We need a small AC servo motor for the online shop. Buyers build dispensers and pick-and-place machines around a 42 mm servo, so the fit is fixed: 42 mm square flange, four M3 screws on a 48 mm circle with their heads behind the flange, and a 22 h7 pilot 2 mm high. The shaft is 8 h6, 24 mm long, with a 3 x 3 x 12.5 key in a keyway ending 14 mm from the tip, and an M3 thread in the end. Keep it within 105 mm behind the mounting face, 40 mm above the shaft axis (loose leads aside) and 600 g without leads.

It runs from our 200 V class drive, which gives 1.0 A rms continuously and 4.3 A at the crest. I want 100 W: 0.32 N m at 3,000 rpm, 0.95 N m peak, 5,000 rpm at most, and rotor inertia under 0.04 kg cm². The drive needs 2,500 pulses a turn, true to 0.2°, over one differential pair, and supplies 5 V at 100 mA. Two leads of at least 150 mm end in its 4-way power and 6-way encoder plugs. The shaft carries 68 N sideways at mid-length and 58 N in or out, for 20,000 h at 3,000 rpm. Allow for 40 °C air, IP65 except at the shaft and plugs, and a 1,500 V winding test.

Each motor travels alone in a parcel, and one return eats the profit on several. It must survive a 1 m drop in its carton with the encoder still in adjustment. People will also lift it by the leads, so allow 80 N on either. We'll sell 50,000 a year, and it should cost no more than $55 to make. We're a small-motor maker, but our toolroom can't build slanted slides, and the clean room seats only four people.

**Design reasoning**

## What the numbers ask for

0.32 N m at 3,000 rpm is 100 W, so the shaft can be driven directly. The 68 N side load acts 12 mm in front of the mounting face. With bearing centres at 8 and 65 mm behind it, the front bearing takes 68 × 77/57 = 92 N and the rear 24 N.

Two needs pull against each other. The rotor must be light, but the optical parts behind it must keep their place through a parcel drop. The clean room gives 4 × 1,700 h / 50,000, about 8 minutes a motor, so only the encoder can be built there.

## Choosing the layout

| Choice | Taken | Rejected, and why |
|---|---|---|
| Rotor | Inside the stator | Outside: at 17 mm radius, 0.04 kg cm² allows only 14 g of magnet and iron |
| Stator | Star of teeth, coils pushed on from outside, yoke ring last | One-piece core wound through its bore: slots are 5.0 mm apart at the 19 mm bore, and the needle needs an opening and an empty lane in each. Twelve loose teeth: twelve joints would set the roundness of a bore with 0.3 mm running gap |
| Body | Extruded tube between cast brackets | One cast can: 1° of draft over 54 mm thickens the wall by 0.9 mm, and boring that away can open pores in a sealed housing |
| Axial location | Rear bearing fixed, front one sprung | Spring alone: a 58 N pull beats its 30 N |
| Position sensing | Glass disc, light through it | Magnet on the shaft end: cheaper, but commonly half a degree out unless each motor is calibrated |

## Torque from 1.0 A

Twelve teeth face eight poles over a 36.4 mm stack. Each coil has 73 turns of 0.3 mm wire, and four in series make a phase: 292 turns, about 26 m and 6.3 ohms. I estimate 0.35 N m at 1.0 A rms and 1.0 N m at 4.3 A crest. Rated torque then costs 3 × 0.91² × 6.3 = 16 W in the copper when cold, about a third more when hot, at 13 A/mm². Air round the coils would hold that heat in, so filled epoxy joins them to iron and frame.

The star is one piece because 0.36 mm bridges join its teeth. They keep the bore round, but by estimate short a seventh of the field. That is the price of winding on loose bobbins.

Cogging repeats every 15° with this tooth and pole count. Two magnet rows staggered by 7.5° cancel its first order, for 3% of the torque. The core's poles stand half the stagger off its keyway, so one core turned end for end serves both rows.

Inertia, in kg cm²: magnets 0.016, cores 0.008, shaft 0.004, the rest 0.005. At 5,000 rpm each 1.5 g magnet pulls outward with 3.3 N. It is bonded, and glass tape bands the whole rotor.

## Holding the stator

The yoke is 38.05 ± 0.035 mm in a 38 mm bore, so the fit is 0.007 to 0.093 mm tight. With a rigid yoke, the tightest would stress the frame to an average of about 0.093/38 × 70,000 = 171 MPa, against a typical yield of 215. The 2 mm sides carry more than that average, so their stress has to be worked out with the yoke's own give; closer yoke limits would lower it. The frame outgrows the yoke when hot, so epoxy holds the loosest fits and a key carries the torque. At 180 °C the bore opens by 0.14 mm and the pack drops in.

Four M2.5 x 60 tie bolts run in closed ways through the frame wall, which leaves an unbroken ring round the stator. They have 3.7 mm of thread in the front bracket. As drawn, the frame's corner flutes clear an M3 cap screw's head by 0.14 mm. The general tolerance of ±0.2 mm can use that up, so they need a closer limit.

## Shaft and bearings

A 608 slides in front under a wave washer, and a 626 is clamped behind. The 626 carries 58 + 30 N of thrust. Its equivalent load is 0.56 × 24 + 1.5 × 88 = 145 N, and (2,340/145)³ million turns is 23,000 h at 3,000 rpm. The shaft bends at 68 × 20 / 50 = 27 MPa in the front bearing.

## An encoder that stays adjusted

The disc sits 10 mm behind the fixed bearing, 0.2 mm from its mask. The detector doubles 1,250 lines to 2,500 pulses. It has six outputs and runs on 3.3 V, while the drive has one pair and supplies 5 V. So a controller, a line driver and a 3.3 V regulator sit on the back of the board. Disc centring (0.005 mm), hub play (0.009) and stub runout (0.005) add to 0.019 mm at 10.5 mm radius, or 0.10°.

A picked shim sets the gap. The hub is turned through a hole in the board until the commutation track switches, then locked by one M3 screw.

## Materials and processes

| Pieces | Material | Process | What it asks of the shape |
|---|---|---|---|
| Brackets | A380 | Die-cast, turned, drilled | Draft, cored pockets |
| Frame | 6063-T6 | Extruded, bored | One section throughout |
| Tooth and yoke laminations | M270-35A, 0.35 mm | Stamped | Rounded inside corners |
| Bobbins | PA6 | Moulded | 0.6 mm walls, straight slides |
| Coils | Enamelled copper | Wound | Layers stepped to the slot |
| Shaft | C45 | Turned, milled, ground | Centres in both ends |
| Rotor cores | Sintered steel | Pressed, reamed | Same section end to end |
| Balance rings | Brass C260 | Stamped, reamed | Flat |
| Bearing retainer | DC01 | Stamped, tapped | Flat |
| Encoder hub | Brass C360 | Turned, slotted | Steps round one axis |
| Encoder holder | PBT-GF30 | Moulded | Straight pull |
| Encoder cover, clamp, outlet | PBT-GF30 V0 | Moulded | Straight pull |
| Gaskets, grommets, wire bush | NBR | Moulded | Gaskets parted away from their beads |
| Circuit boards | FR4 | Etched | Flat |
| Slot separators, labels | PET | Die-cut | Flat |

Bearings, magnets, keys, disc, detector, emitter, controller, line driver, regulator, screws, plugs and resin are bought.

## Leads

The power lead enters a low outlet on the frame. Its phase wires drop through a bushed slot to posts on a connection board, and its earth core goes to a screw on the frame. The encoder lead leaves through the sloping front of the rear cover. Behind each grommet a flanged ferrule is crimped on the sleeve, so a pull reaches the housing before the wires. The earth core has the most slack.

## Order of assembly and service

Neither bearing passes the 19 mm bore. So the rotor goes into the rear bracket first, the wound frame slides over it from the front, and the front bearing is pressed on last. This unit goes into the front bracket, where shim and wave washer already lie. The tie bolts follow, then the outlet. Only then does the motor enter the clean room.

For service, the clamp and cover come off, the lead is unplugged, and three screws free the whole encoder.

## Check against the brief

- Flange, pilot, shaft, key, thread and plugs: met, with 42 mm square, 48 mm circle, 22 h7 x 2, a 24 mm shaft that is 8 h6 over its outer 20.5 mm (the rest is relief and bearing journal), 3 x 3 x 12.5 ending 14 mm from the tip, M3, 4 and 6 ways. Room for the screw heads awaits the flutes' limit.
- Size: met, 92.5 of 105 mm long and 34 of 40 mm above the axis.
- Mass: met, about 500 of 600 g.
- 100 W, 0.32 and 0.95 N m: to be tested. The estimates leave 9% and 5%.
- 5,000 rpm: to be tested. Back-EMF should be about 106 V rms between lines.
- Inertia: met, 0.033 of 0.04 kg cm².
- 2,500 pulses: met by disc and detector. Sending them over one pair is missed: the controller's program has to be written to our drive's message format, and the model doesn't have it. The pulses must then be counted at our drive. The 0.2° is to be tested, since the disc's own line error and the rear bearing's runout add to 0.10°.
- 5 V at 100 mA: to be tested. By estimate the emitter takes 20 mA, the detector 15, the controller 15 and the line driver 25, together 75.
- Lead length: met, both over 200 mm against 150.
- Shaft loads and life: bearing fatigue is met for 68 N with 58 N inward, 23,000 h against 20,000. The grease isn't specified yet, and its life when hot has to be worked out. An outward pull takes up bearing play, an estimated 0.10 mm, and opens the optical gap; counting in that state is to be tested.
- 40 °C, IP65 and 1,500 V: to be tested. The winding's heat must first be calculated with a mounting plate. Gasket beads are squeezed by 24%. The encoder lead's grommet meets the cover gasket over only about 0.4 mm, which is a weak spot: the grommet must reach deeper. The shaft has no seal.
- 1 m drop and 80 N on a lead: to be tested. The carton isn't in the model yet, and needs its padding designed.
- Clean room: to be tested against 8 minutes.
- Slanted slides: met, none. The clamp's screw pilots are drilled instead.
- 50,000 a year: not shown. Nearly all processes are tooled, but 600,000 coils a year need their machine time planned.
- $55: not costed, which must be done before release. The extruded frame, cast brackets, identical rotor cores and stamped rings serve it.

design.py (build123d, millimetres) builds the pieces and their assembly, and ends with product, the parts list, where each made piece names the folder of its shop programs. Its other words: bodies: what moves as one, the first standing still; joins: how the copies of a body hold; joints: a tree, each at 0 in the pose drawn; flexible: thin and springy; cables: drawn only; order: each copy with the way it comes from, and how far; show: about six seconds of the product at work; stands: false if it is held, hung or bolted down; mounted: what a wall, door or bench holds; in_place: wound, tied or threaded where it sits; carries: the load of its use; yearly: how many are made in a year; spec: the ratings, loads, sizes and flows of such a product; drives: what moves each axis; tools: tool points with their payload; tolerances: datums, sizes and fits that matter, by piece. Part 1 of 2:

FILE: design.py
"""AC servo motor, 100 W, 200 V class, 42 mm flange, with an optical encoder of 2,500 pulses.


A station is a distance behind the mounting face. Round pieces are built about their own z, with y up."""

import math

from build123d import *


# ---------------------------------------------------------------- body
BODY = 42
AXIS_HEIGHT = BODY / 2
FLUTE_AT = 14.6  # from the axis to the lips of the corner flutes
# A flute's walls meet so far from the axis, and are rounded by this radius
FLUTE = (13.6, 2.85)  # frame: clears the head of an M3 cap screw, ISO 4762
REAR_FLUTE = (FLUTE_AT, 4.4)  # rear bracket and cover: clears its key
LIP_R = 1
FRAME_AT = 7.5
FRAME_LENGTH = 54
REAR_AT = FRAME_AT + FRAME_LENGTH
REAR_THICK = 3.5
REAR_FACE = REAR_AT + REAR_THICK
LENGTH = 92.5
LEAD_IN = 0.3
SPIGOT_PLAY = 0.03

# Mounting face: 22 h7 pilot, four M3 clearance holes on a 48 circle
FLANGE_THICK = 7
FLANGE_R = 2
FLANGE_DRAFT = 1.5
FLANGE_EDGE = 0.3
PILOT_D = 22
PILOT_HIGH = 2
RECESS_D = 17
RECESS_MOUTH, RECESS_LEAD = 18, 1.2  # the cone at its mouth
RECESS_FLOOR = 1.6
RECESS_R = 0.4
SHAFT_HOLE_D = 10
MOUNT_CIRCLE = 48
MOUNT_HOLE = 3.4

# Tie bolts, M2.5
TIE_CIRCLE = 43.5
TIE_ANGLE = 32
TIE_D = 2.5
TIE_LENGTH = 60
TIE_HOLE = 2.8
TIE_WAY = 3  # through the frame
TIE_NOTCH_R = 2.5
TIE_SEAT = 63.8
TIE_NOTCH_END = 68

# Bearings: 608 sliding in front, 626 fixed behind, both with clearance C3 (ISO 5753) for their pressed, warm inner rings
FRONT_BORE, FRONT_OD, FRONT_WIDE, FRONT_RING = 8, 22, 7, 12.5
# Under 68 N radial and 58 N axial, with the wave washer's 30 N, the 626 lasts 23,000 h at 3,000 rpm (ISO 281)
REAR_BORE, REAR_OD, REAR_WIDE, REAR_RING = 6, 19, 6, 10.2
BALL = 0.28  # a ball's diameter, of outside less bore
FRONT_BEARING_AT = 4.5
REAR_BEARING_AT = 62
FRONT_SEAT_D = FRONT_OD + 0.01
WAVE_OD, WAVE_ID, WAVE_T, WAVE_HIGH = 21.6, 17.8, 0.3, 1.2
SHIM_OD, SHIM_ID, SHIM_T = 21.8, 16, 0.3  # picked from 0.1 to 0.7, so that the wave washer stands at its working height within 0.05
FRONT_SEAT_AT = FRONT_BEARING_AT - WAVE_HIGH - SHIM_T

# Inside of the front bracket
FRONT_BOSS_D = 25.6
FRONT_BOSS_END = 11.5
FRONT_SPIGOT_END = 10
FRONT_SPIGOT_ID = 34
FRONT_POCKET_FLOOR = 3.2
CORE_DRAFT = 3

# Frame bores
EXTRUDED_BORE = 36.6
FRONT_REGISTER = 37.4
STATOR_BORE = 38
RELIEF_WIDE, RELIEF_DEEP = 1, 0.2
GROOVE_WIDE, GROOVE_TIP, GROOVE_ANGLE = 2.8, 20, -28  # it clocks the stator

# Rear bracket
REAR_DRAFT = 1
REAR_SPIGOT = 1.5
REAR_SPIGOT_ID = 34.6
REAR_NIP = 0.2  # the bearing stands proud of the pad, so that the retainer clamps even the narrowest ring
REAR_PAD = REAR_BEARING_AT - REAR_AT + REAR_NIP  # the turned pad
REAR_LIP = REAR_BEARING_AT - REAR_AT + REAR_WIDE
REAR_FLOOR = REAR_PAD + 0.3  # the cast floor round it
REAR_PAD_D = 27.4
PLATFORM_D = 27.2  # the bearing's boss, and the pilot of the encoder's holder
PLATFORM_HIGH = 5
HUB_HOLE_D = 16
SMALL_D = 2  # M2: retainer, encoder and cover screws
SMALL_HOLE = 2.3
SMALL_BOSS_R = 2
COVER_SCREW_R = 17.1
HOLDER_SCREW_R = 15.8
RETAINER_SCREW_R = 11.5
RETAINER_ANGLE = -22.5
RETAINER_THICK = 2
RETAINER_AT = REAR_BEARING_AT - RETAINER_THICK
RETAINER_D = 27
PEG_R = 15.3
PEG_ANGLE = 202
PEG_D = 1.5
PEG_HOLE = 1.6
PEG_HIGH = 1.2
PEG_HOLE_DEEP = PEG_HIGH + 0.3

# ---------------------------------------------------------------- covers and seals
GASKET = 0.8  # the gap that the covers' stops leave
BEAD_WIDE, BEAD_PROUD = 0.9, 0.25  # each gasket seals by a bead, which is squeezed flat
COVER_AT = REAR_FACE + GASKET
COVER_LENGTH = LENGTH - COVER_AT
COVER_DRAFT = 0.6
COVER_WALL = 2
COVER_BORE = 36.6
COVER_SCREW = 30
COVER_COUNTERBORE = 5.3
SEAL_RING_BORE, SEAL_RING_D, SEAL_RING = 2.2, 5, 0.3  # nylon, under the cover screws' heads
COVER_SEAT = COVER_LENGTH - COVER_WALL - SEAL_RING
COVER_CORING = 3.4
EDGE_R = 0.5
GABLE_WIDE = 24
GABLE_LEAN = 2
GABLE_FOOT = 24
GABLE_SLOPE = 32
GABLE_RIDGE_AT = 77
GABLE_TAIL = 25.7
GABLE_RUN = GABLE_RIDGE_AT - COVER_AT
GABLE_RIDGE = GABLE_FOOT + GABLE_RUN * math.tan(math.radians(GABLE_SLOPE))
ROOF_SLOPE = math.degrees(math.atan2(GABLE_RIDGE - GABLE_TAIL, LENGTH - GABLE_RIDGE_AT))
LOFT_WIDE, LOFT_TOP = 12.6, 28.4  # the wires' channel in the gable
LOFT_RIB, LOFT_RIB_AT = (2, 1.6), 23.5  # the lead's ferrule sits on two ribs, under the grommet
GABLE_CORING, GABLE_CORING_AT, GABLE_CORING_DEEP = (2.4, 3.6), (9, 22.3), 12
ENCODER_LEAD_D = 7.5
LEAD_UP_SLOPE = 6
GROMMET_WIDE, GROMMET_END, GROMMET_HIGH, GROMMET_PROUD = 12.8, 5.2, 3.8, 0.5
GROMMET_TIGHT, LEAD_TIGHT = 0.3, 0.25  # a side: the grommet in its seat, and both grommets on their leads
# A ferrule is crimped on each sleeve behind its grommet; its flange is wider than the hole in outlet and clamp, and takes a pull of 100 N
FERRULE_FLANGE, FERRULE_WALL, FERRULE_LONG, FERRULE_CRIMP = 9.8, 0.3, 3.2, 0.4
CLAMP_WIDE = 22.6
CLAMP_THICK = 2.6
CLAMP_NOSE = 0.5
CLAMP_SCREW_Y = 8.6
CLAMP_SCREW_D, CLAMP_SCREW = 2.2, 9.5
CLAMP_HOLE = 2.5
CLAMP_PILOT = 1.9  # drilled, as the mould has no slanted slide
CLAMP_PILOT_DEEP = 7.6

OUTLET_AT = 41
OUTLET_LENGTH = 24
OUTLET_BASE = 26
OUTLET_TOP = 20
OUTLET_FOOT = BODY / 2 + GASKET  # above the axis
OUTLET_HIGH = 34 - OUTLET_FOOT
OUTLET_BEVEL = (7, 6.3)
OUTLET_WALL = 1.6
OUTLET_DRAFT = 1
OUTLET_SCREW_AT = 51.4
OUTLET_SCREW_Y = 7.7
OUTLET_SCREW = 5
OUTLET_FLOOR = 1.5
OUTLET_RECESS = 6
OUTLET_RECESS_WALL = 1.1
OUTLET_STOP_D = 5
GUSSET, GUSSET_Y = 0.8, 7.8  # in the back corners, to lead the bead past the tie bolt's notch
TOP_D = 2.5  # M2.5: outlet and earth screws
TOP_HOLE = 2.8
POWER_LEAD_D = 7.5
POWER_LEAD_HIGH = 27.2  # above the axis
POWER_GRIP = 3.6  # length of the grommet
POWER_SQUEEZE = 1.1
POWER_ARCH, ARCH_LEAN = POWER_LEAD_D + 0.2, 3
WIRE_SLOT = (8.6, 3.4)
WIRE_SLOT_AT = 58.3
WIRE_SLOT_Y = -1.4
BUSH_WALL, BUSH_DEEP, BUSH_TIGHT = 0.8, 2, 0.2
EARTH_AT, EARTH_Y, EARTH_ANGLE, EARTH_SCREW = 58.6, 8.3, -66, 4
LOCK_D, LOCK_THICK, LOCK_TEETH = 5.5, 0.4, 9  # the earth screw's washer, as tightened

LABEL_THICK = 0.1
RATING_LABEL = (19, 24.5)
RATING_LABEL_AT, RATING_LABEL_DROP = 80.5, 0.7
WARNING_SIDE = 15
WARNING_AT, WARNING_Y = 23, 3.6

# ---------------------------------------------------------------- stator
TEETH = 12
STACK_AT = 15.6
SHEET = 0.35
LAYERS = 104
STACK = SHEET * LAYERS
STACK_MIDDLE = STACK_AT + STACK / 2
AIR_BORE = 19
TOOTH_WIDE = 2.6
TOOTH_ROOT = 10.1
TOOTH_TIP = 17.5
BRIDGE, BRIDGE_LONG = 0.36, 2.2  # thin and long, so that it saturates; it still shorts a seventh of the field
YOKE_FLAT = 17.2
YOKE_D = STATOR_BORE + 0.05  # shrunk and bonded into the frame
YOKE_LIMIT = 0.035  # either way, as punched: the fit is 0.007 to 0.093 tight, and with a rigid yoke would stress the frame to an average of about 171 MPa at most
YOKE_KEY_WIDE, YOKE_KEY_TIP = 2.4, 19.7
TOOTH_PRESS = 0.005  # at each tip; the yoke goes on warm, with 0.02 to spare
TOOTH_PLAY = 0.04  # across its notch
PUNCH_R = 0.2

BOBBIN_WALL = 0.6
BOBBIN_PLAY = 0.1
BOBBIN_HIGH = YOKE_FLAT - BOBBIN_PLAY - TOOTH_ROOT
BOBBIN_SPAN = STACK + 4 * BOBBIN_PLAY
BOBBIN_WINDOW = TOOTH_WIDE + BOBBIN_PLAY
INNER_FLANGE, OUTER_FLANGE = (1.15, 1.9), (2.85, 3.1)  # how far each stands out from the window, at the sides and at the ends
BOBBIN_END = BOBBIN_SPAN / 2 + OUTER_FLANGE[1]
GUIDE_HIGH, GUIDE_NOSE = 0.3, 1.2  # a wedge in front leads the yoke's notch onto the tooth
TERMINAL_WIDE, TERMINAL_HIGH = 5.2, 2.1  # the block behind, which holds the pins and stops the yoke
GATE_AT, GATE_GROOVE, GATE_SUNK = BOBBIN_END - OUTER_FLANGE[1] / 2, 1.7, 0.5  # a groove across it takes the stub of the gate
SEAT_WIDE, SEAT_HIGH = 1.2, 0.9  # the lug on it that carries the connection board

WIRE, ENAMEL = 0.3, 0.02  # round, IEC 60317-13, class 200
WIRE_PITCH = WIRE + 2 * ENAMEL
LAYER_STEP = WIRE_PITCH * math.sqrt(3) / 2  # along the slot each layer lies in the grooves of the last; at the ends it crosses them
COIL_TURNS = [17, 15, 15, 11, 8, 5, 2]  # in each layer
COIL_TOP = BOBBIN_HIGH - BOBBIN_WALL
TAIL_AT, TAIL_R = BOBBIN_END + 0.25, 0.5  # where both ends bend toward their pins
PIN_D, PIN_PRESS, PIN_DEEP, PIN_LENGTH = 0.6, 0.04, 2, 4.3  # driven into the bobbin, and later buried in the resin
WRAP_R = (PIN_D + WIRE_PITCH) / 2
PIN_Y, PIN_Z = BOBBIN_WINDOW / 2 + BOBBIN_WALL - PIN_D / 2, COIL_TOP + 0.8
SEPARATOR_AT, SEPARATOR_WIDE, SEPARATOR_LONG, SEPARATOR_THICK = AIR_BORE / 2 + BRIDGE, 7.8, STACK + 6, 0.25

RING_AT = STACK_MIDDLE + BOBBIN_END + SEAT_HIGH
RING_OD, RING_ID, RING_THICK = 37, 20.2, 1
RING_PIN_HOLE = 0.9
POST_R, POST_D, POST_HOLE, POST_HIGH = 11.6, 1, 1.1, 1.4
POST_ANGLES = [123, 97, 71]  # U, V and W
FIRST_TEETH = [5, 4, 3]  # where they begin
WIRE_WAY = 1.5  # the room of a phase wire
RESIN_AT, RESIN_END = 11.9, 59.6

# ---------------------------------------------------------------- rotor
# Shaft end: 8 h6 with a 3 x 3 key (JIS B 1301) and an M3 thread
SHAFT_D = 8
SHAFT_OUT = 24
SHAFT_CHAMFER = 0.5
KEY_WIDE, KEY_LENGTH = 3, 12.5
KEYWAY_DEEP = 1.8
KEYWAY_END = 14  # from the tip
KEY_AT = KEYWAY_END - KEY_LENGTH / 2 - SHAFT_OUT
KEY_ANGLE = 180
END_D, END_THREAD, END_DRILL, END_DRILL_DEEP = 3, 6, 2.5, 8
SEAT_FROM = -2.5  # the bearing's journal begins here
BEARING_PRESS = 0.004
COLLAR_D = 11
CORE_BORE = 9
CORE_SEAT_D = CORE_BORE - 0.02  # bonded
CORE_KEY_WIDE, CORE_KEY_LENGTH, CORE_KEY_DEEP = 2, 20, 1.2  # DIN 6885, through both cores
CORE_KEYWAY = (2.05, 1)  # in the cores: wide and deep
NECK_D = 8.5
SEAT_LEAD = 0.2  # chamfer of the seats for cores and hub
STUB_D, STUB_FROM = REAR_BORE - 0.005, 69.5  # for the encoder's hub
SHAFT_END = 74.2
CORE_D = 14.2
CORE_LENGTH = STACK / 2
POLES = 8
STAGGER = 7.5
RIB_WIDE, RIB_HIGH = 0.6, 0.4
MAGNET_THICK, MAGNET_ARC, MAGNET_END_PLAY = 2, 39, 0.05
ROTOR_D = CORE_D + 2 * MAGNET_THICK
BAND_THICK = 0.1
BALANCE_THICK, BALANCE_HOLE, BALANCE_HOLE_R = 1, 1.5, 6.8

# ---------------------------------------------------------------- encoder
HUB_SHIM_D, HUB_SHIM_T = 9, 0.3  # picked from 0.1 to 0.6 by the measured heights, so that the optical gap is right within 0.04
HUB_AT = REAR_BEARING_AT + REAR_WIDE + HUB_SHIM_T
HUB_D = 8.6
HUB_BORE = REAR_BORE
HUB_BORE_END = 74.7
HUB_SCREW_SEAT = 76.7
HUB_SCREW = 6
HUB_FLANGE_D, HUB_FLANGE_THICK = 13, 1.2
HUB_END = 80
HUB_HOLE, HUB_COUNTERBORE = 3.4, 6
HUB_SLOT, HUB_SLOT_DEEP = 2, 0.8  # for the hollow key that turns and holds the hub while the encoder is phased
DISC_AT, DISC_D, DISC_BORE, DISC_THICK = 78.2, 26, 8, 0.8
HUB_PILOT_D = DISC_BORE - 0.2  # room to centre the disc's track on the hub's bore while it is bonded
TRACK_R = 10.5
OPTICAL_GAP = 0.2
MASK, MASK_THICK = 4, 0.4
DETECTOR, DETECTOR_THICK = 5, 0.9
MASK_AT = DISC_AT + DISC_THICK + OPTICAL_GAP
BOARD_AT = MASK_AT + MASK_THICK + DETECTOR_THICK
BOARD_D, BOARD_THICK, BOARD_TOP, BOARD_NOTCH_R = 35.4, 1.2, 15.2, 2.7
BOARD_HOLE = 7.5  # passes the hub screw and the hollow key, which also centres the board
# Chips on the back of the board: place, then side and thickness
CONTROLLER_AT, CONTROLLER = (0, -TRACK_R), (5, 0.9)
LINE_DRIVER_AT, LINE_DRIVER = (-8, 5), (3, 0.9)
REGULATOR_AT, REGULATOR = (8, 5), (2, 0.8)
HOLDER_HIGH = BOARD_AT - REAR_FACE
HOLDER_ID = PLATFORM_D + 0.25
HOLDER_WALL = 1.2
HOLDER_R = HOLDER_WALL / 2  # in its inside corners
HOLDER_FLOOR_AT = 8.2
HOLDER_HOLE = 9.6
HOLDER_DRAFT = 0.6
HOLDER_SCREW = 20
LED_D, LED_HIGH, LED_FLANGE_D, LED_FLANGE = 3, 4.2, 3.8, 1
LED_PITCH, LED_LEG, LED_LEG_R, LED_BEND = 2.54, 0.5, 16.1, 1.2
LED_SEAT_D, LED_SEAT_HIGH = 5.2, 3.2
LED_LEG_HOLE = 0.9
SOCKET_Y, SOCKET_PITCH, SOCKET_SIZE = 10.4, 1.25, (9.5, 4.05, 4.25)  # JST GH, five ways, side entry

# Plugs: Mini-Universal Mate-N-Lok
PLUG_PITCH, PLUG_WALL, PLUG_LENGTH, PLUG_NOSE = 4.14, 0.76, 23.7, 9.5
POWER_PLUG_AT = (-52, 78)
ENCODER_PLUG_AT = (-28, 96)


def polar(radius, angle):
    return radius * math.cos(math.radians(angle)), radius * math.sin(math.radians(angle))


def tan(angle):
    return math.tan(math.radians(angle))


def turned(points):
    """Half a section, from (radius, z) corners, to revolve about z."""
    with BuildSketch(Plane.XZ) as half:
        Polygon(*points, align=None)
    return half.sketch


def body_section(flute):
    """The square of the body, with a flute at each corner for the mounting screws."""
    (root, radius), side = flute, BODY / 2
    with BuildSketch() as section:
        Rectangle(BODY, BODY)
        with PolarLocations(0, 4):
            Polygon((root, root), (side, FLUTE_AT), (side, side), (FLUTE_AT, side), align=None, mode=Mode.SUBTRACT)
        fillet(section.vertices().sort_by_distance((0, 0))[:4], radius)
        fillet(section.vertices().sort_by_distance((0, 0))[-8:], LIP_R)
    return section.sketch


def tie_notches():
    """Room for the heads of the tie bolts, open to the side and to the flute."""
    x, y = polar(TIE_CIRCLE / 2, TIE_ANGLE)
    with BuildSketch() as notches:
        with PolarLocations(0, 4):
            with Locations((x + TIE_NOTCH_R, y + TIE_NOTCH_R)):
                RectangleRounded(4 * TIE_NOTCH_R, 4 * TIE_NOTCH_R, TIE_NOTCH_R)
    return notches.sketch


# ================================================================ brackets and frame
def flange_plate(stock=0):
    """The flange as cast, and the land for the frame, whose bevel makes the seam."""
    with BuildPart() as plate:
        with BuildSketch(Plane.XY.offset(FLANGE_THICK)):
            RectangleRounded(BODY, BODY, FLANGE_R)
        extrude(amount=-FLANGE_THICK - stock, taper=FLANGE_DRAFT)
        chamfer(plate.faces().sort_by(Axis.Z)[0].edges(), FLANGE_EDGE + stock)
        extrude(Pos(0, 0, FLANGE_THICK) * body_section(FLUTE), amount=FRAME_AT - FLANGE_THICK + stock, taper=15)
    return plate.part


def front_pocket():
    """The cored ring between the bearing boss and the spigot."""
    mouth = FRONT_BOSS_END + 1
    lean = (mouth - FRONT_POCKET_FLOOR) * tan(CORE_DRAFT)
    with BuildPart() as pocket:
        with BuildSketch(Plane.XZ) as ring:
            Polygon((FRONT_BOSS_D / 2 + lean, FRONT_POCKET_FLOOR), (FRONT_SPIGOT_ID / 2 - lean, FRONT_POCKET_FLOOR), (FRONT_SPIGOT_ID / 2, mouth), (FRONT_BOSS_D / 2, mouth), align=None)
            fillet(ring.vertices().group_by(Axis.Y)[0], 1)
        revolve(axis=Axis.Z)
    return pocket.part


def make_front_bracket():
    spigot, pilot, recess, seat = (FRONT_REGISTER - SPIGOT_PLAY) / 2, PILOT_D / 2, RECESS_D / 2, FRONT_SEAT_D / 2
    with BuildPart() as bracket:
        add(flange_plate())
        # Pilot in front; spigot and bearing boss behind
        revolve(turned([(0, -PILOT_HIGH), (pilot - LEAD_IN, -PILOT_HIGH), (pilot, LEAD_IN - PILOT_HIGH), (pilot, 1), (spigot, 1), (spigot, FRONT_SPIGOT_END - LEAD_IN), (spigot - LEAD_IN, FRONT_SPIGOT_END),
                        (FRONT_BOSS_D / 2 + 1, FRONT_SPIGOT_END), (FRONT_BOSS_D / 2 + 1, FRONT_BOSS_END), (0, FRONT_BOSS_END)]), Axis.Z)
        add(front_pocket(), mode=Mode.SUBTRACT)
        # Recess, shaft passage and bearing seat
        revolve(turned([(0, -PILOT_HIGH), (RECESS_MOUTH / 2, -PILOT_HIGH), (recess, RECESS_LEAD - PILOT_HIGH), (recess, RECESS_FLOOR), (SHAFT_HOLE_D / 2, RECESS_FLOOR), (SHAFT_HOLE_D / 2, FRONT_SEAT_AT),
                        (seat, FRONT_SEAT_AT), (seat, FRONT_BOSS_END - LEAD_IN), (seat + LEAD_IN, FRONT_BOSS_END), (0, FRONT_BOSS_END)]), Axis.Z, mode=Mode.SUBTRACT)
        fillet([e for e in bracket.edges().filter_by(GeomType.CIRCLE) if abs(e.radius - recess) + abs(e.arc_center.Z - RECESS_FLOOR) < 0.01], RECESS_R)
        with PolarLocations(MOUNT_CIRCLE / 2, 4, 45):
            Hole(MOUNT_HOLE / 2)
        with Locations(Plane.XY.reverse()):
            with PolarLocations(TIE_CIRCLE / 2, 4, -TIE_ANGLE):
                CounterSinkHole(TIE_D / 2, TIE_D / 2 + 0.2, counter_sink_angle=90)
    return bracket.part


def frame_section():
    """The extrusion: an unbroken ring round the stator, with a closed way for each tie bolt and a shallow groove for the stator's key."""
    with BuildSketch() as section:
        add(body_section(FLUTE))
        Circle(EXTRUDED_BORE / 2, mode=Mode.SUBTRACT)
        with PolarLocations(TIE_CIRCLE / 2, 4, TIE_ANGLE):
            Circle(TIE_WAY / 2, mode=Mode.SUBTRACT)
        with PolarLocations(GROOVE_TIP / 2, 1, GROOVE_ANGLE):
            RectangleRounded(GROOVE_TIP, GROOVE_WIDE, EDGE_R, mode=Mode.SUBTRACT)
    return section.sketch


# Tapped holes in the top of the frame, as (x, z): the outlet's two, then the earth's
FRAME_TAPS = [(-OUTLET_SCREW_Y, OUTLET_SCREW_AT - FRAME_AT), (OUTLET_SCREW_Y, OUTLET_SCREW_AT - FRAME_AT), (EARTH_Y, EARTH_AT - FRAME_AT)]


def make_frame():
    front, rear, shoulder = FRONT_REGISTER / 2, STATOR_BORE / 2, STACK_AT - FRAME_AT
    with BuildPart() as frame:
        extrude(frame_section(), amount=FRAME_LENGTH)
        # Both registers, the stator's seat, and its shoulder with a relief
        revolve(turned([(0, 0), (front + LEAD_IN, 0), (front, LEAD_IN), (front, shoulder), (rear + RELIEF_DEEP, shoulder), (rear + RELIEF_DEEP, shoulder + RELIEF_WIDE), (rear, shoulder + RELIEF_WIDE),
                        (rear, FRAME_LENGTH - LEAD_IN), (rear + LEAD_IN, FRAME_LENGTH), (0, FRAME_LENGTH)]), Axis.Z, mode=Mode.SUBTRACT)
        with BuildSketch(Plane.XZ.offset(-BODY / 2)):
            with Locations((WIRE_SLOT_Y, WIRE_SLOT_AT - FRAME_AT)):
                SlotOverall(*WIRE_SLOT)
            with Locations(*FRAME_TAPS):
                Circle(TOP_D / 2)
        extrude(amount=BODY / 4, mode=Mode.SUBTRACT)
    return frame.part


COVER_SCREWS = [polar(COVER_SCREW_R, 45 + 90 * k) for k in range(4)]
HOLDER_SCREWS = [polar(HOLDER_SCREW_R, 180 * k) for k in range(2)]
RETAINER_SCREWS = [polar(RETAINER_SCREW_R, RETAINER_ANGLE + 180 * k) for k in range(2)]
PEG = polar(PEG_R, PEG_ANGLE)


def rear_plate(stock=0):
    """The rear bracket's plate as cast, with the seats of the tie bolts."""
    with BuildPart() as plate:
        extrude(body_section(REAR_FLUTE), amount=REAR_THICK + stock, taper=REAR_DRAFT)
        extrude(Pos(0, 0, TIE_SEAT - REAR_AT) * tie_notches(), amount=REAR_THICK, mode=Mode.SUBTRACT)
    return plate.part


def rear_pocket():
    """The cored room inside the spigot, round the bosses of the screws."""
    with BuildPart() as pocket:
        with BuildSketch(Plane.XY.offset(-REAR_SPIGOT - 1)):
            Circle(REAR_SPIGOT_ID / 2)
            with Locations(*COVER_SCREWS, *HOLDER_SCREWS):
                Circle(SMALL_BOSS_R - 0.2, mode=Mode.SUBTRACT)
        extrude(amount=REAR_SPIGOT + 1 + REAR_FLOOR, taper=CORE_DRAFT)
        fillet([e for e in pocket.edges() if e.bounding_box().size.Z > 1], 0.6)
        with Locations((0, 0, REAR_PAD)):
            Cylinder(REAR_PAD_D / 2, REAR_THICK, align=(Align.CENTER, Align.CENTER, Align.MIN), mode=Mode.SUBTRACT)
    return pocket.part


def make_rear_bracket():
    spigot, platform, seat, top = (STATOR_BORE - SPIGOT_PLAY) / 2, PLATFORM_D / 2, REAR_OD / 2, REAR_THICK + PLATFORM_HIGH
    with BuildPart() as bracket:
        add(rear_plate())
        # Spigot in front; the bearing's boss behind
        revolve(turned([(0, -REAR_SPIGOT), (spigot - LEAD_IN, -REAR_SPIGOT), (spigot, LEAD_IN - REAR_SPIGOT), (spigot, 1), (platform, 1), (platform, top - LEAD_IN), (platform - LEAD_IN, top), (0, top)]), Axis.Z)
        add(rear_pocket(), mode=Mode.SUBTRACT)
        revolve(turned([(0, REAR_PAD), (seat + LEAD_IN, REAR_PAD), (seat, REAR_PAD + LEAD_IN), (seat, REAR_LIP), (HUB_HOLE_D / 2, REAR_LIP), (HUB_HOLE_D / 2, top), (0, top)]), Axis.Z, mode=Mode.SUBTRACT)
        with Locations(*COVER_SCREWS, *HOLDER_SCREWS):
            Hole(SMALL_D / 2)
        with Locations(*RETAINER_SCREWS):
            Hole(SMALL_HOLE / 2)
        with PolarLocations(TIE_CIRCLE / 2, 4, TIE_ANGLE):
            Hole(TIE_HOLE / 2)
        with Locations((*PEG, REAR_THICK)):
            Hole(PEG_HOLE / 2, PEG_HOLE_DEEP)
    return bracket.part


def make_bearing_retainer():
    with BuildPart() as retainer:
        add(plain_ring(HUB_HOLE_D, RETAINER_D, RETAINER_THICK))
        with PolarLocations(RETAINER_SCREW_R, 2):
            Hole(SMALL_D / 2)
    return retainer.part


# ================================================================ encoder cover
# The gable's front slope, at the encoder lead: x up the slope, z out of it
SLOPE = Plane((0, GABLE_FOOT + polar(LEAD_UP_SLOPE, GABLE_SLOPE)[1], polar(LEAD_UP_SLOPE, GABLE_SLOPE)[0]), x_dir=(0, *polar(1, 90 - GABLE_SLOPE)), z_dir=(0, *polar(1, -GABLE_SLOPE)))
NOSE_WAY = (-polar(1, GABLE_SLOPE)[0], 0, polar(1, GABLE_SLOPE)[1])  # the motor's forward, in that frame
CLAMP_SCREWS = [(0, side * CLAMP_SCREW_Y) for side in (-1, 1)]


def above_roof(drop=0):
    """The plane of the gable's roof, lowered by drop."""
    return Plane((0, GABLE_RIDGE, GABLE_RUN), z_dir=(0, *polar(1, ROOF_SLOPE))).offset(-drop)


def cover_skin():
    with BuildPart() as gable:
        with BuildSketch():
            with Locations((0, BODY / 2 - 1)):
                Trapezoid(GABLE_WIDE, GABLE_RIDGE, 90 - GABLE_LEAN, align=(Align.CENTER, Align.MIN))
        extrude(amount=COVER_LENGTH, taper=COVER_DRAFT)
        split(bisect_by=SLOPE, keep=Keep.BOTTOM)
        split(bisect_by=above_roof(), keep=Keep.BOTTOM)
        roof = gable.faces().sort_by(Axis.Y)[-1]
        fillet(roof.edges().sort_by(Axis.Z)[1:3], EDGE_R)
    with BuildPart() as skin:
        extrude(body_section(REAR_FLUTE), amount=COVER_LENGTH, taper=COVER_DRAFT)
        add(gable.part)
    return skin.part


def cover_room():
    """What the core forms: the bore between the screw bosses, the notches over the tie bolts and the coring of the lobes."""
    deep = COVER_LENGTH - COVER_WALL
    with BuildPart() as room:
        with BuildSketch():
            Circle(COVER_BORE / 2)
            with Locations(*COVER_SCREWS):
                Circle(SMALL_BOSS_R, mode=Mode.SUBTRACT)
        extrude(amount=deep, taper=COVER_DRAFT)
        with Locations(*[(x, y, deep) for x, y in COVER_SCREWS]):
            Cone(COVER_COUNTERBORE / 2 + 1, COVER_COUNTERBORE / 2 + 1.1, COVER_WALL, align=(Align.CENTER, Align.CENTER, Align.MAX), mode=Mode.SUBTRACT)
        with BuildSketch():
            add(tie_notches())
            Rectangle(BODY + 0.02, BODY + 0.02, mode=Mode.INTERSECT)
        extrude(amount=TIE_NOTCH_END - COVER_AT)
        with BuildSketch():
            with PolarLocations(TIE_CIRCLE / 2 - 0.3, 4, TIE_ANGLE):
                Circle(COVER_CORING / 2)
            with PolarLocations(TIE_CIRCLE / 2 - 2.3, 4, -TIE_ANGLE):
                SlotCenterToCenter(4, COVER_CORING)
        extrude(amount=deep - COVER_WALL, taper=COVER_DRAFT)
    return room.part


def grommet_block(tight=0):
    """The grommet's seat, or grown by tight its outside, in the slope's frame; its front stands on the plane of the rim."""
    with BuildPart() as block:
        with BuildSketch(Plane.XY.offset(GROMMET_PROUD)):
            with Locations((GROMMET_END + tight, 0)):
                Rectangle(4 * GROMMET_END, GROMMET_WIDE + 2 * tight, align=(Align.MAX, Align.CENTER))
        extrude(amount=-GROMMET_HIGH - GROMMET_PROUD, taper=GABLE_LEAN)
        split(bisect_by=Plane((-LEAD_UP_SLOPE, 0, 0), z_dir=NOSE_WAY), keep=Keep.BOTTOM)
    return block.part


def cover_loft():
    """The channel in the gable for the wires of the encoder lead, and the grommet's seat at its mouth."""
    with BuildPart() as room:
        with BuildSketch():
            with Locations((0, LOFT_TOP)):
                Rectangle(LOFT_WIDE, LOFT_TOP / 2, align=(Align.CENTER, Align.MAX))
            with Locations((-LOFT_WIDE / 2, LOFT_RIB_AT), (LOFT_WIDE / 2, LOFT_RIB_AT)):
                Rectangle(2 * LOFT_RIB[0], LOFT_RIB[1], mode=Mode.SUBTRACT)
        extrude(amount=COVER_LENGTH - COVER_WALL, taper=COVER_DRAFT)
        split(bisect_by=above_roof(COVER_WALL), keep=Keep.BOTTOM)
        add(Location(SLOPE) * grommet_block())
    return room.part


def gable_coring():
    """Two pockets in the back thin the gable's cheeks."""
    x, y = GABLE_CORING_AT
    with BuildPart() as pockets:
        with BuildSketch(Plane.XY.offset(COVER_LENGTH)):
            with Locations((-x, y), (x, y)):
                RectangleRounded(*GABLE_CORING, 1)
        extrude(amount=-GABLE_CORING_DEEP, taper=COVER_DRAFT)
    return pockets.part


def cover_screw_holes(side):
    """The half of the screw holes that is cored from the rim (side -1) or from the back (side 1)."""
    middle, seat, r = COVER_LENGTH / 2, COVER_SEAT, SMALL_HOLE / 2
    wide = r + middle * tan(COVER_DRAFT)
    corners = [(wide, -GASKET), (0, -GASKET)] if side < 0 else [(wide, seat), (COVER_COUNTERBORE / 2, seat), (COVER_COUNTERBORE / 2 + 0.05, COVER_LENGTH), (0, COVER_LENGTH)]
    with BuildPart() as pin:
        revolve(turned([(0, middle), (r, middle), *corners]), Axis.Z)
    with BuildPart() as holes:
        with Locations(*COVER_SCREWS):
            add(pin.part)
    return holes.part


def cover_moulding():
    with BuildPart() as cover:
        add(cover_skin())
        add(cover_room(), mode=Mode.SUBTRACT)
        # Stops that limit the gasket's squeeze
        with BuildSketch():
            with Locations(*COVER_SCREWS):
                Circle(SMALL_BOSS_R)
        extrude(amount=-GASKET)
        add(cover_loft(), mode=Mode.SUBTRACT)
        add(gable_coring(), mode=Mode.SUBTRACT)
        for side in (-1, 1):
            add(cover_screw_holes(side), mode=Mode.SUBTRACT)
    return cover.part


def make_encoder_cover():
    with BuildPart() as cover:
        add(cover_moulding())
        with Locations(SLOPE):
            with Locations(*CLAMP_SCREWS):
                Hole(CLAMP_PILOT / 2, CLAMP_PILOT_DEEP)
    return cover.part


def cover_gasket_outline(inset=0):
    with BuildSketch() as outline:
        add(body_section(REAR_FLUTE))
        offset(amount=-0.1)
        add(tie_notches(), mode=Mode.SUBTRACT)
        if inset:
            offset(amount=-inset)
    return outline.sketch


def make_cover_gasket():
    """The bead runs round its outer edge."""
    with BuildPart() as gasket:
        extrude(cover_gasket_outline(), amount=GASKET + BEAD_PROUD)
        extrude(Pos(0, 0, GASKET) * cover_gasket_outline(BEAD_WIDE), amount=BEAD_PROUD, mode=Mode.SUBTRACT)
        Hole(COVER_BORE / 2)
        with Locations(*COVER_SCREWS):
            Hole(SMALL_BOSS_R + 0.2)
    return gasket.part


def make_cable_clamp():
    nose, tail = -LEAD_UP_SLOPE - CLAMP_NOSE, GABLE_RUN / math.cos(math.radians(GABLE_SLOPE)) - LEAD_UP_SLOPE
    with BuildPart() as clamp:
        with BuildSketch():
            with Locations(((nose + tail) / 2, 0)):
                Rectangle(tail - nose, CLAMP_WIDE)
        extrude(amount=CLAMP_THICK, taper=GABLE_LEAN)
        # The nose stands upright on the motor, and the tail carries on the roof
        split(bisect_by=Plane((nose, 0, 0.1), z_dir=NOSE_WAY), keep=Keep.BOTTOM)
        split(bisect_by=Plane((tail - 0.3, 0, 0.3), z_dir=(polar(1, GABLE_SLOPE + ROOF_SLOPE)[1], 0, polar(1, GABLE_SLOPE + ROOF_SLOPE)[0])), keep=Keep.BOTTOM)
        fillet(clamp.faces().sort_by(Axis.Z)[-1].edges().filter_by(Axis.X), EDGE_R)
        with BuildSketch(Plane.XY.offset(CLAMP_THICK)):
            Circle(ENCODER_LEAD_D / 2 + 0.25)
            with Locations(*CLAMP_SCREWS):
                Circle(CLAMP_HOLE / 2 + 0.05)
        extrude(amount=-CLAMP_THICK, taper=1, mode=Mode.SUBTRACT)
    return clamp.part


def make_encoder_grommet():
    """The clamp squeezes it onto the lead, into its seat and against the gasket."""
    with BuildPart() as grommet:
        add(grommet_block(GROMMET_TIGHT))
        split(bisect_by=Plane.XY.offset(FERRULE_WALL - GROMMET_HIGH), keep=Keep.TOP)
        chamfer(grommet.edges().sort_by(Axis.X)[0], 0.6)
        Hole(ENCODER_LEAD_D / 2 - LEAD_TIGHT)
    return grommet.part


def make_lead_ferrule():
    """As crimped: its waist is sunk into the sleeve. The flange lies on z = 0, against the grommet."""
    bore, waist, wall = POWER_LEAD_D / 2, POWER_LEAD_D / 2 - FERRULE_CRIMP, FERRULE_WALL
    inside = [(bore, FERRULE_LONG), (waist, FERRULE_LONG - 2 * FERRULE_CRIMP), (waist, wall + 2 * FERRULE_CRIMP), (bore, wall)]
    with BuildPart() as ferrule:
        revolve(turned([(bore, 0), (FERRULE_FLANGE / 2, 0), (FERRULE_FLANGE / 2, wall), *[(r + wall, z) for r, z in reversed(inside)], *inside]), Axis.Z)
    return ferrule.part


# ================================================================ power outlet: x along the motor, z up
OUTLET_SCREWS = [(OUTLET_SCREW_AT - OUTLET_AT, side * OUTLET_SCREW_Y) for side in (-1, 1)]
OUTLET_LEAD = POWER_LEAD_HIGH - OUTLET_FOOT


def outlet_block(wall=0):
    """The outlet's outside, or with a wall the room in it."""
    high, (run, fall) = OUTLET_HIGH - wall, OUTLET_BEVEL
    top = OUTLET_BASE - (OUTLET_BASE - OUTLET_TOP) * high / OUTLET_HIGH
    with BuildPart() as block:
        with BuildSketch():
            Rectangle(OUTLET_LENGTH - 2 * wall, OUTLET_BASE - 2 * wall)
        with BuildSketch(Plane.XY.offset(high)):
            Rectangle(OUTLET_LENGTH - 2 * wall - 2 * high * tan(OUTLET_DRAFT), top - 2 * wall)
        loft()
        split(bisect_by=Plane((OUTLET_LENGTH / 2 - run, 0, OUTLET_HIGH), z_dir=(fall, 0, run)).offset(-wall), keep=Keep.BOTTOM)
        fillet([e for e in block.edges() if e.center().Z > 0.1], EDGE_R)
    return Pos(OUTLET_LENGTH / 2, 0) * block.part


def outlet_recess_plan(wide):
    with BuildSketch() as plan:
        with Locations(*[(x, y + math.copysign(OUTLET_RECESS, y)) for x, y in OUTLET_SCREWS]):
            SlotCenterToCenter(2 * OUTLET_RECESS, wide, rotation=90)
    return plan.sketch


def lead_notch(wide, deep):
    """The arch in the outlet's front wall."""
    with BuildPart() as notch:
        with BuildSketch(Plane.YZ):
            with Locations((0, OUTLET_LEAD)):
                Circle(wide / 2)
            Trapezoid(wide + 2 * OUTLET_LEAD * tan(ARCH_LEAN), OUTLET_LEAD, 90 - ARCH_LEAN, align=(Align.CENTER, Align.MIN))
        extrude(amount=deep)
    return notch.part


def outlet_bosses():
    """What stands in the outlet's room: the walls of the screw recesses, and the gussets."""
    with BuildSketch() as plan:
        add(outlet_recess_plan(OUTLET_RECESS + 2 * OUTLET_RECESS_WALL))
        with Locations((OUTLET_LENGTH, 0)):
            with GridLocations(0, 2 * GUSSET_Y + OUTLET_RECESS, 1, 2):
                RectangleRounded(2 * (OUTLET_WALL + GUSSET), OUTLET_RECESS, EDGE_R)
    return plan.sketch


def outlet_room():
    with BuildPart() as room:
        add(outlet_block(OUTLET_WALL))
        extrude(outlet_bosses(), amount=OUTLET_HIGH, taper=-OUTLET_DRAFT, mode=Mode.SUBTRACT)
        add(lead_notch(POWER_ARCH, 2 * OUTLET_WALL))
    return room.part


def outlet_recesses():
    with BuildPart() as recesses:
        extrude(Pos(0, 0, OUTLET_FLOOR) * outlet_recess_plan(OUTLET_RECESS), amount=OUTLET_HIGH, taper=-OUTLET_DRAFT)
        with Locations(*OUTLET_SCREWS):
            Cylinder(TOP_HOLE / 2, 2 * OUTLET_FLOOR + 1)
    return recesses.part


def make_power_outlet():
    with BuildPart() as outlet:
        add(outlet_block())
        add(outlet_room(), mode=Mode.SUBTRACT)
        # Stops that limit the gasket's squeeze
        with BuildSketch():
            with Locations(*OUTLET_SCREWS):
                Circle(OUTLET_STOP_D / 2)
        extrude(amount=-GASKET)
        add(outlet_recesses(), mode=Mode.SUBTRACT)
    return outlet.part


def outlet_window():
    """The opening in the outlet's gasket: the room's plan behind the grommet."""
    grip_end, rim = OUTLET_WALL + POWER_GRIP, OUTLET_WALL
    with BuildSketch() as window:
        with Locations(((grip_end + OUTLET_LENGTH - rim) / 2, 0)):
            Rectangle(OUTLET_LENGTH - rim - grip_end, OUTLET_BASE - 2 * rim)
        add(outlet_bosses(), mode=Mode.SUBTRACT)
    return window.sketch


def make_outlet_gasket():
    """The bead runs round the window, and passes under the grommet."""
    with BuildPart() as gasket:
        with BuildSketch():
            with Locations((OUTLET_LENGTH / 2, 0)):
                RectangleRounded(OUTLET_LENGTH - 0.2, OUTLET_BASE - 0.2, EDGE_R)
        extrude(amount=-GASKET)
        with BuildSketch():
            add(outlet_window())
            offset(amount=BEAD_WIDE)
        extrude(amount=BEAD_PROUD)
        extrude(outlet_window(), amount=2 * GASKET, both=True, mode=Mode.SUBTRACT)
        with Locations(*OUTLET_SCREWS):
            Hole(OUTLET_STOP_D / 2 + 0.15)
    return gasket.part


def make_power_grommet():
    """The outlet's front chamber squeezes it onto the lead."""
    side = math.degrees(math.atan2(2 * OUTLET_HIGH, OUTLET_BASE - OUTLET_TOP))
    with BuildPart() as grommet:
        with BuildSketch(Plane.YZ.offset(OUTLET_WALL + 0.2)) as block:
            Trapezoid(OUTLET_BASE - 2 * (OUTLET_WALL - POWER_SQUEEZE * polar(1, side)[0]), OUTLET_HIGH - OUTLET_WALL + POWER_SQUEEZE, side, align=(Align.CENTER, Align.MIN))
            fillet(block.vertices().group_by(Axis.Y)[-1], EDGE_R)
        extrude(amount=POWER_GRIP - 0.2)
        # The saddle under the lead closes the arch
        with BuildSketch(Plane.YZ.offset(0.3)):
            Trapezoid(POWER_LEAD_D + 2 * OUTLET_LEAD * tan(ARCH_LEAN), OUTLET_LEAD - 1.8, 90 - ARCH_LEAN, align=(Align.CENTER, Align.MIN))
        extrude(amount=OUTLET_WALL)
        with BuildSketch(Plane.YZ):
            with Locations((0, OUTLET_LEAD)):
                Circle(POWER_LEAD_D / 2 - LEAD_TIGHT)
        extrude(amount=OUTLET_LENGTH / 2, mode=Mode.SUBTRACT)
    return grommet.part


def make_wire_bush():
    """It lines the frame's slot for the phase wires; x across the motor."""
    with BuildPart() as bush:
        for grow, amount in ((BUSH_WALL, BUSH_WALL), (BUSH_TIGHT, -BUSH_DEEP)):
            with BuildSketch():
                SlotOverall(*(size + 2 * grow for size in WIRE_SLOT))
                SlotOverall(*(size - 2 * BUSH_WALL for size in WIRE_SLOT), mode=Mode.SUBTRACT)
            extrude(amount=amount)
    return bush.part


def rating_label_outline():
    with BuildSketch() as outline:
        RectangleRounded(*RATING_LABEL, EDGE_R)
    return outline.sketch


def warning_label_outline():
    with BuildSketch() as outline:
        RegularPolygon(WARNING_SIDE / math.sqrt(3), 3, rotation=-90)
        fillet(outline.vertices(), EDGE_R / 2)
    return outline.sketch


def make_rating_label():
    with BuildPart() as label:
        extrude(rating_label_outline(), amount=LABEL_THICK)
    return label.part


def make_warning_label():
    with BuildPart() as label:
        extrude(warning_label_outline(), amount=LABEL_THICK)
    return label.part


# ================================================================ stator
SLOT_PITCH = 360 / TEETH


def tooth_outline():
    """A star of teeth on a ring; a notch between them thins the ring to a bridge."""
    with BuildSketch() as star:
        RegularPolygon(TOOTH_ROOT, TEETH, major_radius=False, rotation=SLOT_PITCH / 2)
        with PolarLocations((TOOTH_TIP + TOOTH_PRESS) / 2, TEETH):
            RectangleRounded(TOOTH_TIP + TOOTH_PRESS, TOOTH_WIDE, PUNCH_R)
        with PolarLocations(AIR_BORE / 2 + BRIDGE, TEETH, SLOT_PITCH / 2):
            RectangleRounded(BRIDGE_LONG, BRIDGE_LONG, PUNCH_R, align=(Align.MIN, Align.CENTER), mode=Mode.SUBTRACT)
    return star.sketch


def yoke_outline():
    """A key enters the frame's groove."""
    with BuildSketch() as yoke:
        Circle(YOKE_D / 2)
        with Locations((YOKE_KEY_TIP / 2, 0)):
            RectangleRounded(YOKE_KEY_TIP, YOKE_KEY_WIDE, 2 * PUNCH_R)
    return yoke.sketch


def yoke_window():
    """A flat for each bobbin, and in it a notch for the tooth's tip."""
    with BuildSketch() as window:
        RegularPolygon(YOKE_FLAT, TEETH, major_radius=False, rotation=SLOT_PITCH / 2)
        fillet(window.vertices(), 2 * PUNCH_R)
        with PolarLocations(TOOTH_TIP / 2, TEETH):
            RectangleRounded(TOOTH_TIP, TOOTH_WIDE + TOOTH_PLAY, PUNCH_R / 2)
    return window.sketch


def make_tooth_lamination():
    with BuildPart() as sheet:
        extrude(tooth_outline(), amount=SHEET)
        Hole(AIR_BORE / 2)
    return sheet.part


def make_yoke_lamination():
    with BuildPart() as sheet:
        extrude(yoke_outline(), amount=SHEET)
        extrude(yoke_window(), amount=SHEET, mode=Mode.SUBTRACT)
    return sheet.part


def bobbin_window():
    with BuildSketch() as window:
        Rectangle(BOBBIN_SPAN, BOBBIN_WINDOW)
    return window.sketch


def round_window(side, end):
    """An outline that stands so far from the bobbin's window."""
    with BuildSketch() as outline:
        RectangleRounded(BOBBIN_SPAN + 2 * end, BOBBIN_WINDOW + 2 * side, side)
    return outline.sketch


PINS = [(-PIN_Y, PIN_Z), (PIN_Y, PIN_Z)]  # as (y, z) on the bobbin: for the coil's start, and for its finish


def bobbin_skin():
    """x along the stack, z out along the tooth."""
    with BuildPart() as bobbin:
        for size, start, high in ((INNER_FLANGE, 0, BOBBIN_WALL), ((BOBBIN_WALL, BOBBIN_WALL), 0, BOBBIN_HIGH), (OUTER_FLANGE, COIL_TOP, BOBBIN_WALL)):
            extrude(Pos(0, 0, start) * round_window(*size), amount=high)
        # Guide for the yoke
        with BuildSketch(Plane.XY.offset(BOBBIN_HIGH)):
            Polygon((-BOBBIN_SPAN / 2, TOOTH_WIDE / 2), (-BOBBIN_END, GUIDE_NOSE / 2), (-BOBBIN_END, -GUIDE_NOSE / 2), (-BOBBIN_SPAN / 2, -TOOTH_WIDE / 2), align=None)
        extrude(amount=GUIDE_HIGH)
        # Terminal block, and the seat of the connection board
        with Locations((BOBBIN_END, 0, COIL_TOP)):
            Box(OUTER_FLANGE[1], TERMINAL_WIDE, TERMINAL_HIGH, align=(Align.MAX, Align.CENTER, Align.MIN))
            Box(SEAT_HIGH, SEAT_WIDE, TERMINAL_HIGH, align=(Align.MIN, Align.CENTER, Align.MIN))
    return bobbin.part


def pin_holes():
    with BuildPart() as holes:
        with BuildSketch(Plane.YZ.offset(BOBBIN_END)):
            with Locations(*PINS):
                Circle((PIN_D - PIN_PRESS) / 2)
        extrude(amount=-PIN_DEEP)
    return holes.part


def make_bobbin():
    with BuildPart() as bobbin:
        add(bobbin_skin())
        extrude(bobbin_window(), amount=BOBBIN_HIGH, mode=Mode.SUBTRACT)
        add(pin_holes(), mode=Mode.SUBTRACT)
        with Locations((GATE_AT, 0, COIL_TOP + TERMINAL_HIGH)):
            Box(GATE_GROOVE, TERMINAL_WIDE, GATE_SUNK, align=(Align.CENTER, Align.CENTER, Align.MAX), mode=Mode.SUBTRACT)
    return bobbin.part


def make_bobbin_pin():
    with BuildPart() as pin:
        Cylinder(PIN_D / 2, PIN_LENGTH, align=(Align.CENTER, Align.CENTER, Align.MIN))
        chamfer(pin.edges().filter_by(GeomType.CIRCLE), PIN_D / 4)
    return pin.part


def layer_middle(layer):
    """From the bobbin's window to the middle of that layer's wire, at the sides and at the ends."""
    first = BOBBIN_WALL + WIRE_PITCH / 2
    return first + layer * LAYER_STEP, first + layer * WIRE_PITCH


def layer_levels(layer):
    """The heights of its turns, from the outer flange down."""
    return [COIL_TOP - (turn + 0.5 + layer % 2 / 2) * WIRE_PITCH for turn in range(COIL_TURNS[layer])]


def touching(end, pin):
    """Where the wire from that end of the coil meets its wrap round that pin; all as (y, z)."""
    y, z = end[0] - pin[0], end[1] - pin[1]
    turn = math.copysign(math.degrees(math.acos(WRAP_R / math.hypot(y, z))), y)
    return tuple(centre + reach for centre, reach in zip(pin, polar(WRAP_R, math.degrees(math.atan2(z, y)) + turn)))


# The coil's two ends, as (y, z) on the bobbin: the start lies on the inner flange, the finish on the last layer
COIL_ENDS = [(-BOBBIN_WINDOW / 2 - layer_middle(0)[0], layer_levels(0)[-1]), (BOBBIN_WINDOW / 2 + layer_middle(len(COIL_TURNS) - 1)[0], layer_levels(0)[0])]
COIL_WRAPS = [touching(end, pin) for end, pin in zip(COIL_ENDS, PINS)]

def coil_skin():
    """Seven layers, stepped to the wedge of the slot and drawn over the enamel; each end is wrapped round its pin."""
    with BuildPart() as coil:
        for layer in range(len(COIL_TURNS)):
            foot = layer_levels(layer)[-1] - WIRE_PITCH / 2 if layer else BOBBIN_WALL
            extrude(Pos(0, 0, foot) * round_window(*(size + WIRE_PITCH / 2 for size in layer_middle(layer))), amount=COIL_TOP - foot)
        # Where a layer ends lower than the next begins, the wire crosses the rear end bare, and climbs in the second corner
        for layer in range(2, len(COIL_TURNS), 2):
            (before, _), (side, end), low = layer_middle(layer - 1), layer_middle(layer), layer_levels(layer - 1)[-1]
            x, y, rise = BOBBIN_SPAN / 2 + end, BOBBIN_WINDOW / 2, layer_levels(layer)[-1] - low
            with BuildLine(mode=Mode.PRIVATE):
                across = FilletPolyline((BOBBIN_SPAN / 2, y + before, low), (x, y + before, low), (x, -y - WIRE / 2, low), radius=before - WIRE_PITCH)
                climb = Helix(4 * rise, rise, side, (x - side, -y, low), lefthand=True)
            for path, d in ((across, WIRE), (climb, WIRE + ENAMEL)):
                with BuildSketch(Plane(path @ 0, z_dir=path % 0)):
                    Circle(d / 2)
                sweep(path=path)
        for end, wrap in zip(COIL_ENDS, COIL_WRAPS):
            with BuildLine():
                FilletPolyline((0, *end), (TAIL_AT, *end), (TAIL_AT, *wrap), radius=TAIL_R)
            with BuildSketch(Plane.YZ):
                with Locations(end):
                    Circle(WIRE / 2)
            sweep()
        with BuildSketch(Plane.YZ.offset(TAIL_AT - WIRE_PITCH / 2)):
            with Locations(*PINS):
                Circle(WRAP_R + WIRE_PITCH / 2)
        extrude(amount=2 * WIRE_PITCH)
    return coil.part


def make_coil():
    with BuildPart() as coil:
        add(coil_skin())
        extrude(round_window(BOBBIN_WALL, BOBBIN_WALL), amount=BOBBIN_HIGH, mode=Mode.SUBTRACT)
        with BuildSketch(Plane.YZ.offset(BOBBIN_END)):
            with Locations(*PINS):
                Circle((PIN_D + ENAMEL) / 2)
        extrude(amount=SEAT_HIGH, mode=Mode.SUBTRACT)
    return coil.part


def separator_outline():
    with BuildSketch() as strip:
        RectangleRounded(SEPARATOR_LONG, SEPARATOR_WIDE, EDGE_R)
    return strip.sketch


def make_phase_separator():
    """It parts the two phases in a slot, from the bridge to the yoke and past the ends of both coils."""
    with BuildPart() as strip:
        extrude(separator_outline(), amount=SEPARATOR_THICK)
    return strip.part


def tooth_angle(k):
    return GROOVE_ANGLE + k * SLOT_PITCH


def on_tooth(k):
    """Where bobbin and coil k lie, about the motor's axis and the middle of the stack."""
    return Rot(0, 0, tooth_angle(k)) * Location(Plane((TOOTH_ROOT, 0, 0), x_dir=(0, 0, 1), z_dir=(1, 0, 0)))


def in_slot(k):
    """Where the separator after that tooth lies."""
    return Rot(0, 0, tooth_angle(k + 0.5)) * Location(Plane((SEPARATOR_AT + SEPARATOR_WIDE / 2, -SEPARATOR_THICK / 2, 0), x_dir=(0, 0, 1), z_dir=(0, 1, 0)))


COIL_STARTS, COIL_FINISHES = ([tuple((on_tooth(k) * Pos(0, *pin)).position)[:2] for k in range(TEETH)] for pin in PINS)
PIN_PLACES = [place for pair in zip(COIL_STARTS, COIL_FINISHES) for place in pair]
PIN_AT = STACK_MIDDLE + BOBBIN_END - PIN_DEEP
POSTS = [polar(POST_R, angle) for angle in POST_ANGLES]
# Each phase wire runs straight from the top of the bush to its post, as (x, y)
WIRE_WAYS = [((WIRE_SLOT_Y + (k - 1) * WIRE_WAY, BODY / 2 + BUSH_WALL), (x, y + POST_D / 2)) for k, (x, y) in enumerate(POSTS)]


def make_connection_board():
    with BuildPart() as board:
        with BuildSketch():
            Circle(RING_OD / 2)
            Circle(RING_ID / 2, mode=Mode.SUBTRACT)
            with Locations(*PIN_PLACES):
                Circle(RING_PIN_HOLE / 2, mode=Mode.SUBTRACT)
            with Locations(*POSTS):
                Circle(POST_HOLE / 2, mode=Mode.SUBTRACT)
        extrude(amount=RING_THICK)
    return board.part


def make_stator_resin():
    """Cast under vacuum in the frame, round a mandrel: it fills the slots, and buries coils, pins, board, posts and the ends of the phase wires. z is the station."""
    bore, front, rear = AIR_BORE / 2, FRONT_REGISTER / 2, STATOR_BORE / 2
    with BuildPart() as resin:
        revolve(turned([(bore, RESIN_AT), (front, RESIN_AT), (front, STACK_AT), (bore, STACK_AT)]), Axis.Z)
        with BuildSketch(Plane.XY.offset(STACK_AT).rotated((0, 0, GROOVE_ANGLE))):
            RegularPolygon(YOKE_FLAT, TEETH, major_radius=False, rotation=SLOT_PITCH / 2)
            add(yoke_window(), mode=Mode.INTERSECT)
            add(tooth_outline(), mode=Mode.SUBTRACT)
        extrude(amount=STACK)
        revolve(turned([(bore, STACK_AT + STACK), (rear, STACK_AT + STACK), (rear, RESIN_END), (bore, RESIN_END)]), Axis.Z)
        for part, place in ((bobbin_skin(), on_tooth), (coil_skin(), on_tooth), (make_phase_separator(), in_slot)):
            with Locations(*[Pos(0, 0, STACK_MIDDLE) * place(k) for k in range(TEETH)]):
                add(part, mode=Mode.SUBTRACT)
        add(Pos(0, 0, RING_AT) * plain_ring(RING_ID, RING_OD, RING_THICK), mode=Mode.SUBTRACT)
        with BuildSketch(Plane.XY.offset(PIN_AT)):
            with Locations(*PIN_PLACES):
                Circle(PIN_D / 2)
        extrude(amount=PIN_LENGTH, mode=Mode.SUBTRACT)
        # Posts with their solder, and the wires
        with BuildSketch(Plane.XY.offset(RING_AT + RING_THICK)):
            with Locations(*POSTS):
                Circle(POST_D)
        extrude(amount=POST_HIGH, mode=Mode.SUBTRACT)
        for top, foot in WIRE_WAYS:
            way = Vector(top) - Vector(foot)
            with BuildSketch(Plane((*foot, WIRE_SLOT_AT), z_dir=way)):
                Circle(WIRE_WAY / 2)
            extrude(amount=way.length, mode=Mode.SUBTRACT)
    return resin.part


def make_phase_post():
    with BuildPart() as post:
        revolve(turned([(0, -RING_THICK), (POST_D / 2, -RING_THICK), (POST_D / 2, 0), (0.8 * POST_D, 0), (0.8 * POST_D, 0.3), (POST_D / 2, 0.3), (POST_D / 2, POST_HIGH - 0.2), (0.7 * POST_D, POST_HIGH - 0.2),
                        (0.7 * POST_D, POST_HIGH), (0, POST_HIGH)]), Axis.Z)
    return post.part


# ================================================================ rotor
# The shaft's steps, as (diameter, from station, to station)
SHAFT_STEPS = [
    (SHAFT_D, -SHAFT_OUT, SEAT_FROM - 1),
    (SHAFT_D - 0.3, SEAT_FROM - 1, SEAT_FROM),
    (FRONT_BORE + BEARING_PRESS, SEAT_FROM, FRONT_BEARING_AT + FRONT_WIDE),
    (COLLAR_D, FRONT_BEARING_AT + FRONT_WIDE, STACK_AT - BALANCE_THICK),
    (CORE_SEAT_D, STACK_AT - BALANCE_THICK, STACK_AT + STACK + 2 * BALANCE_THICK),
    (NECK_D, STACK_AT + STACK + 2 * BALANCE_THICK, REAR_BEARING_AT),
    (REAR_BORE + BEARING_PRESS, REAR_BEARING_AT, STUB_FROM - 1),
    (REAR_BORE - 0.3, STUB_FROM - 1, STUB_FROM),
    (STUB_D, STUB_FROM, SHAFT_END),
]
KEYWAY = Plane((SHAFT_D / 2 - KEYWAY_DEEP, 0, KEY_AT), x_dir=(0, 0, 1), z_dir=(1, 0, 0))
CORE_KEY_SEAT = Plane((CORE_SEAT_D / 2 - CORE_KEY_DEEP, 0, STACK_MIDDLE), x_dir=(0, 0, 1), z_dir=(1, 0, 0))


def make_shaft():
    with BuildPart() as shaft:
        for d, start, end in SHAFT_STEPS:
            with BuildSketch(Plane.XY.offset(start)):
                Circle(d / 2)
            extrude(amount=end - start)
        rims = shaft.edges().filter_by(GeomType.CIRCLE)
        chamfer(rims.sort_by(Axis.Z)[0], SHAFT_CHAMFER)
        rims = shaft.edges().filter_by(GeomType.CIRCLE)
        chamfer([e for e in rims for d, _, end in (SHAFT_STEPS[4], SHAFT_STEPS[-1]) if abs(e.arc_center.Z - end) < 0.01 and abs(e.radius - d / 2) < 0.01], SEAT_LEAD)
        with BuildSketch(KEYWAY):
            SlotOverall(KEY_LENGTH, KEY_WIDE)
        extrude(amount=KEY_WIDE, mode=Mode.SUBTRACT)
        with BuildSketch(CORE_KEY_SEAT):
            SlotOverall(CORE_KEY_LENGTH, CORE_KEY_WIDE)
        extrude(amount=CORE_KEY_WIDE, mode=Mode.SUBTRACT)
        # A tapped hole with a centre in each end
        for end, way in ((-SHAFT_OUT, 1), (SHAFT_END, -1)):
            corners = [(0, 0), (END_D / 2 + 0.2, 0), (END_D / 2, 0.2), (END_D / 2, END_THREAD), (END_DRILL / 2, END_THREAD), (END_DRILL / 2, END_DRILL_DEEP), (0, END_DRILL_DEEP + END_DRILL / 2 / tan(59))]
            revolve(turned([(r, end + way * z) for r, z in corners]), Axis.Z, mode=Mode.SUBTRACT)
    return shaft.part
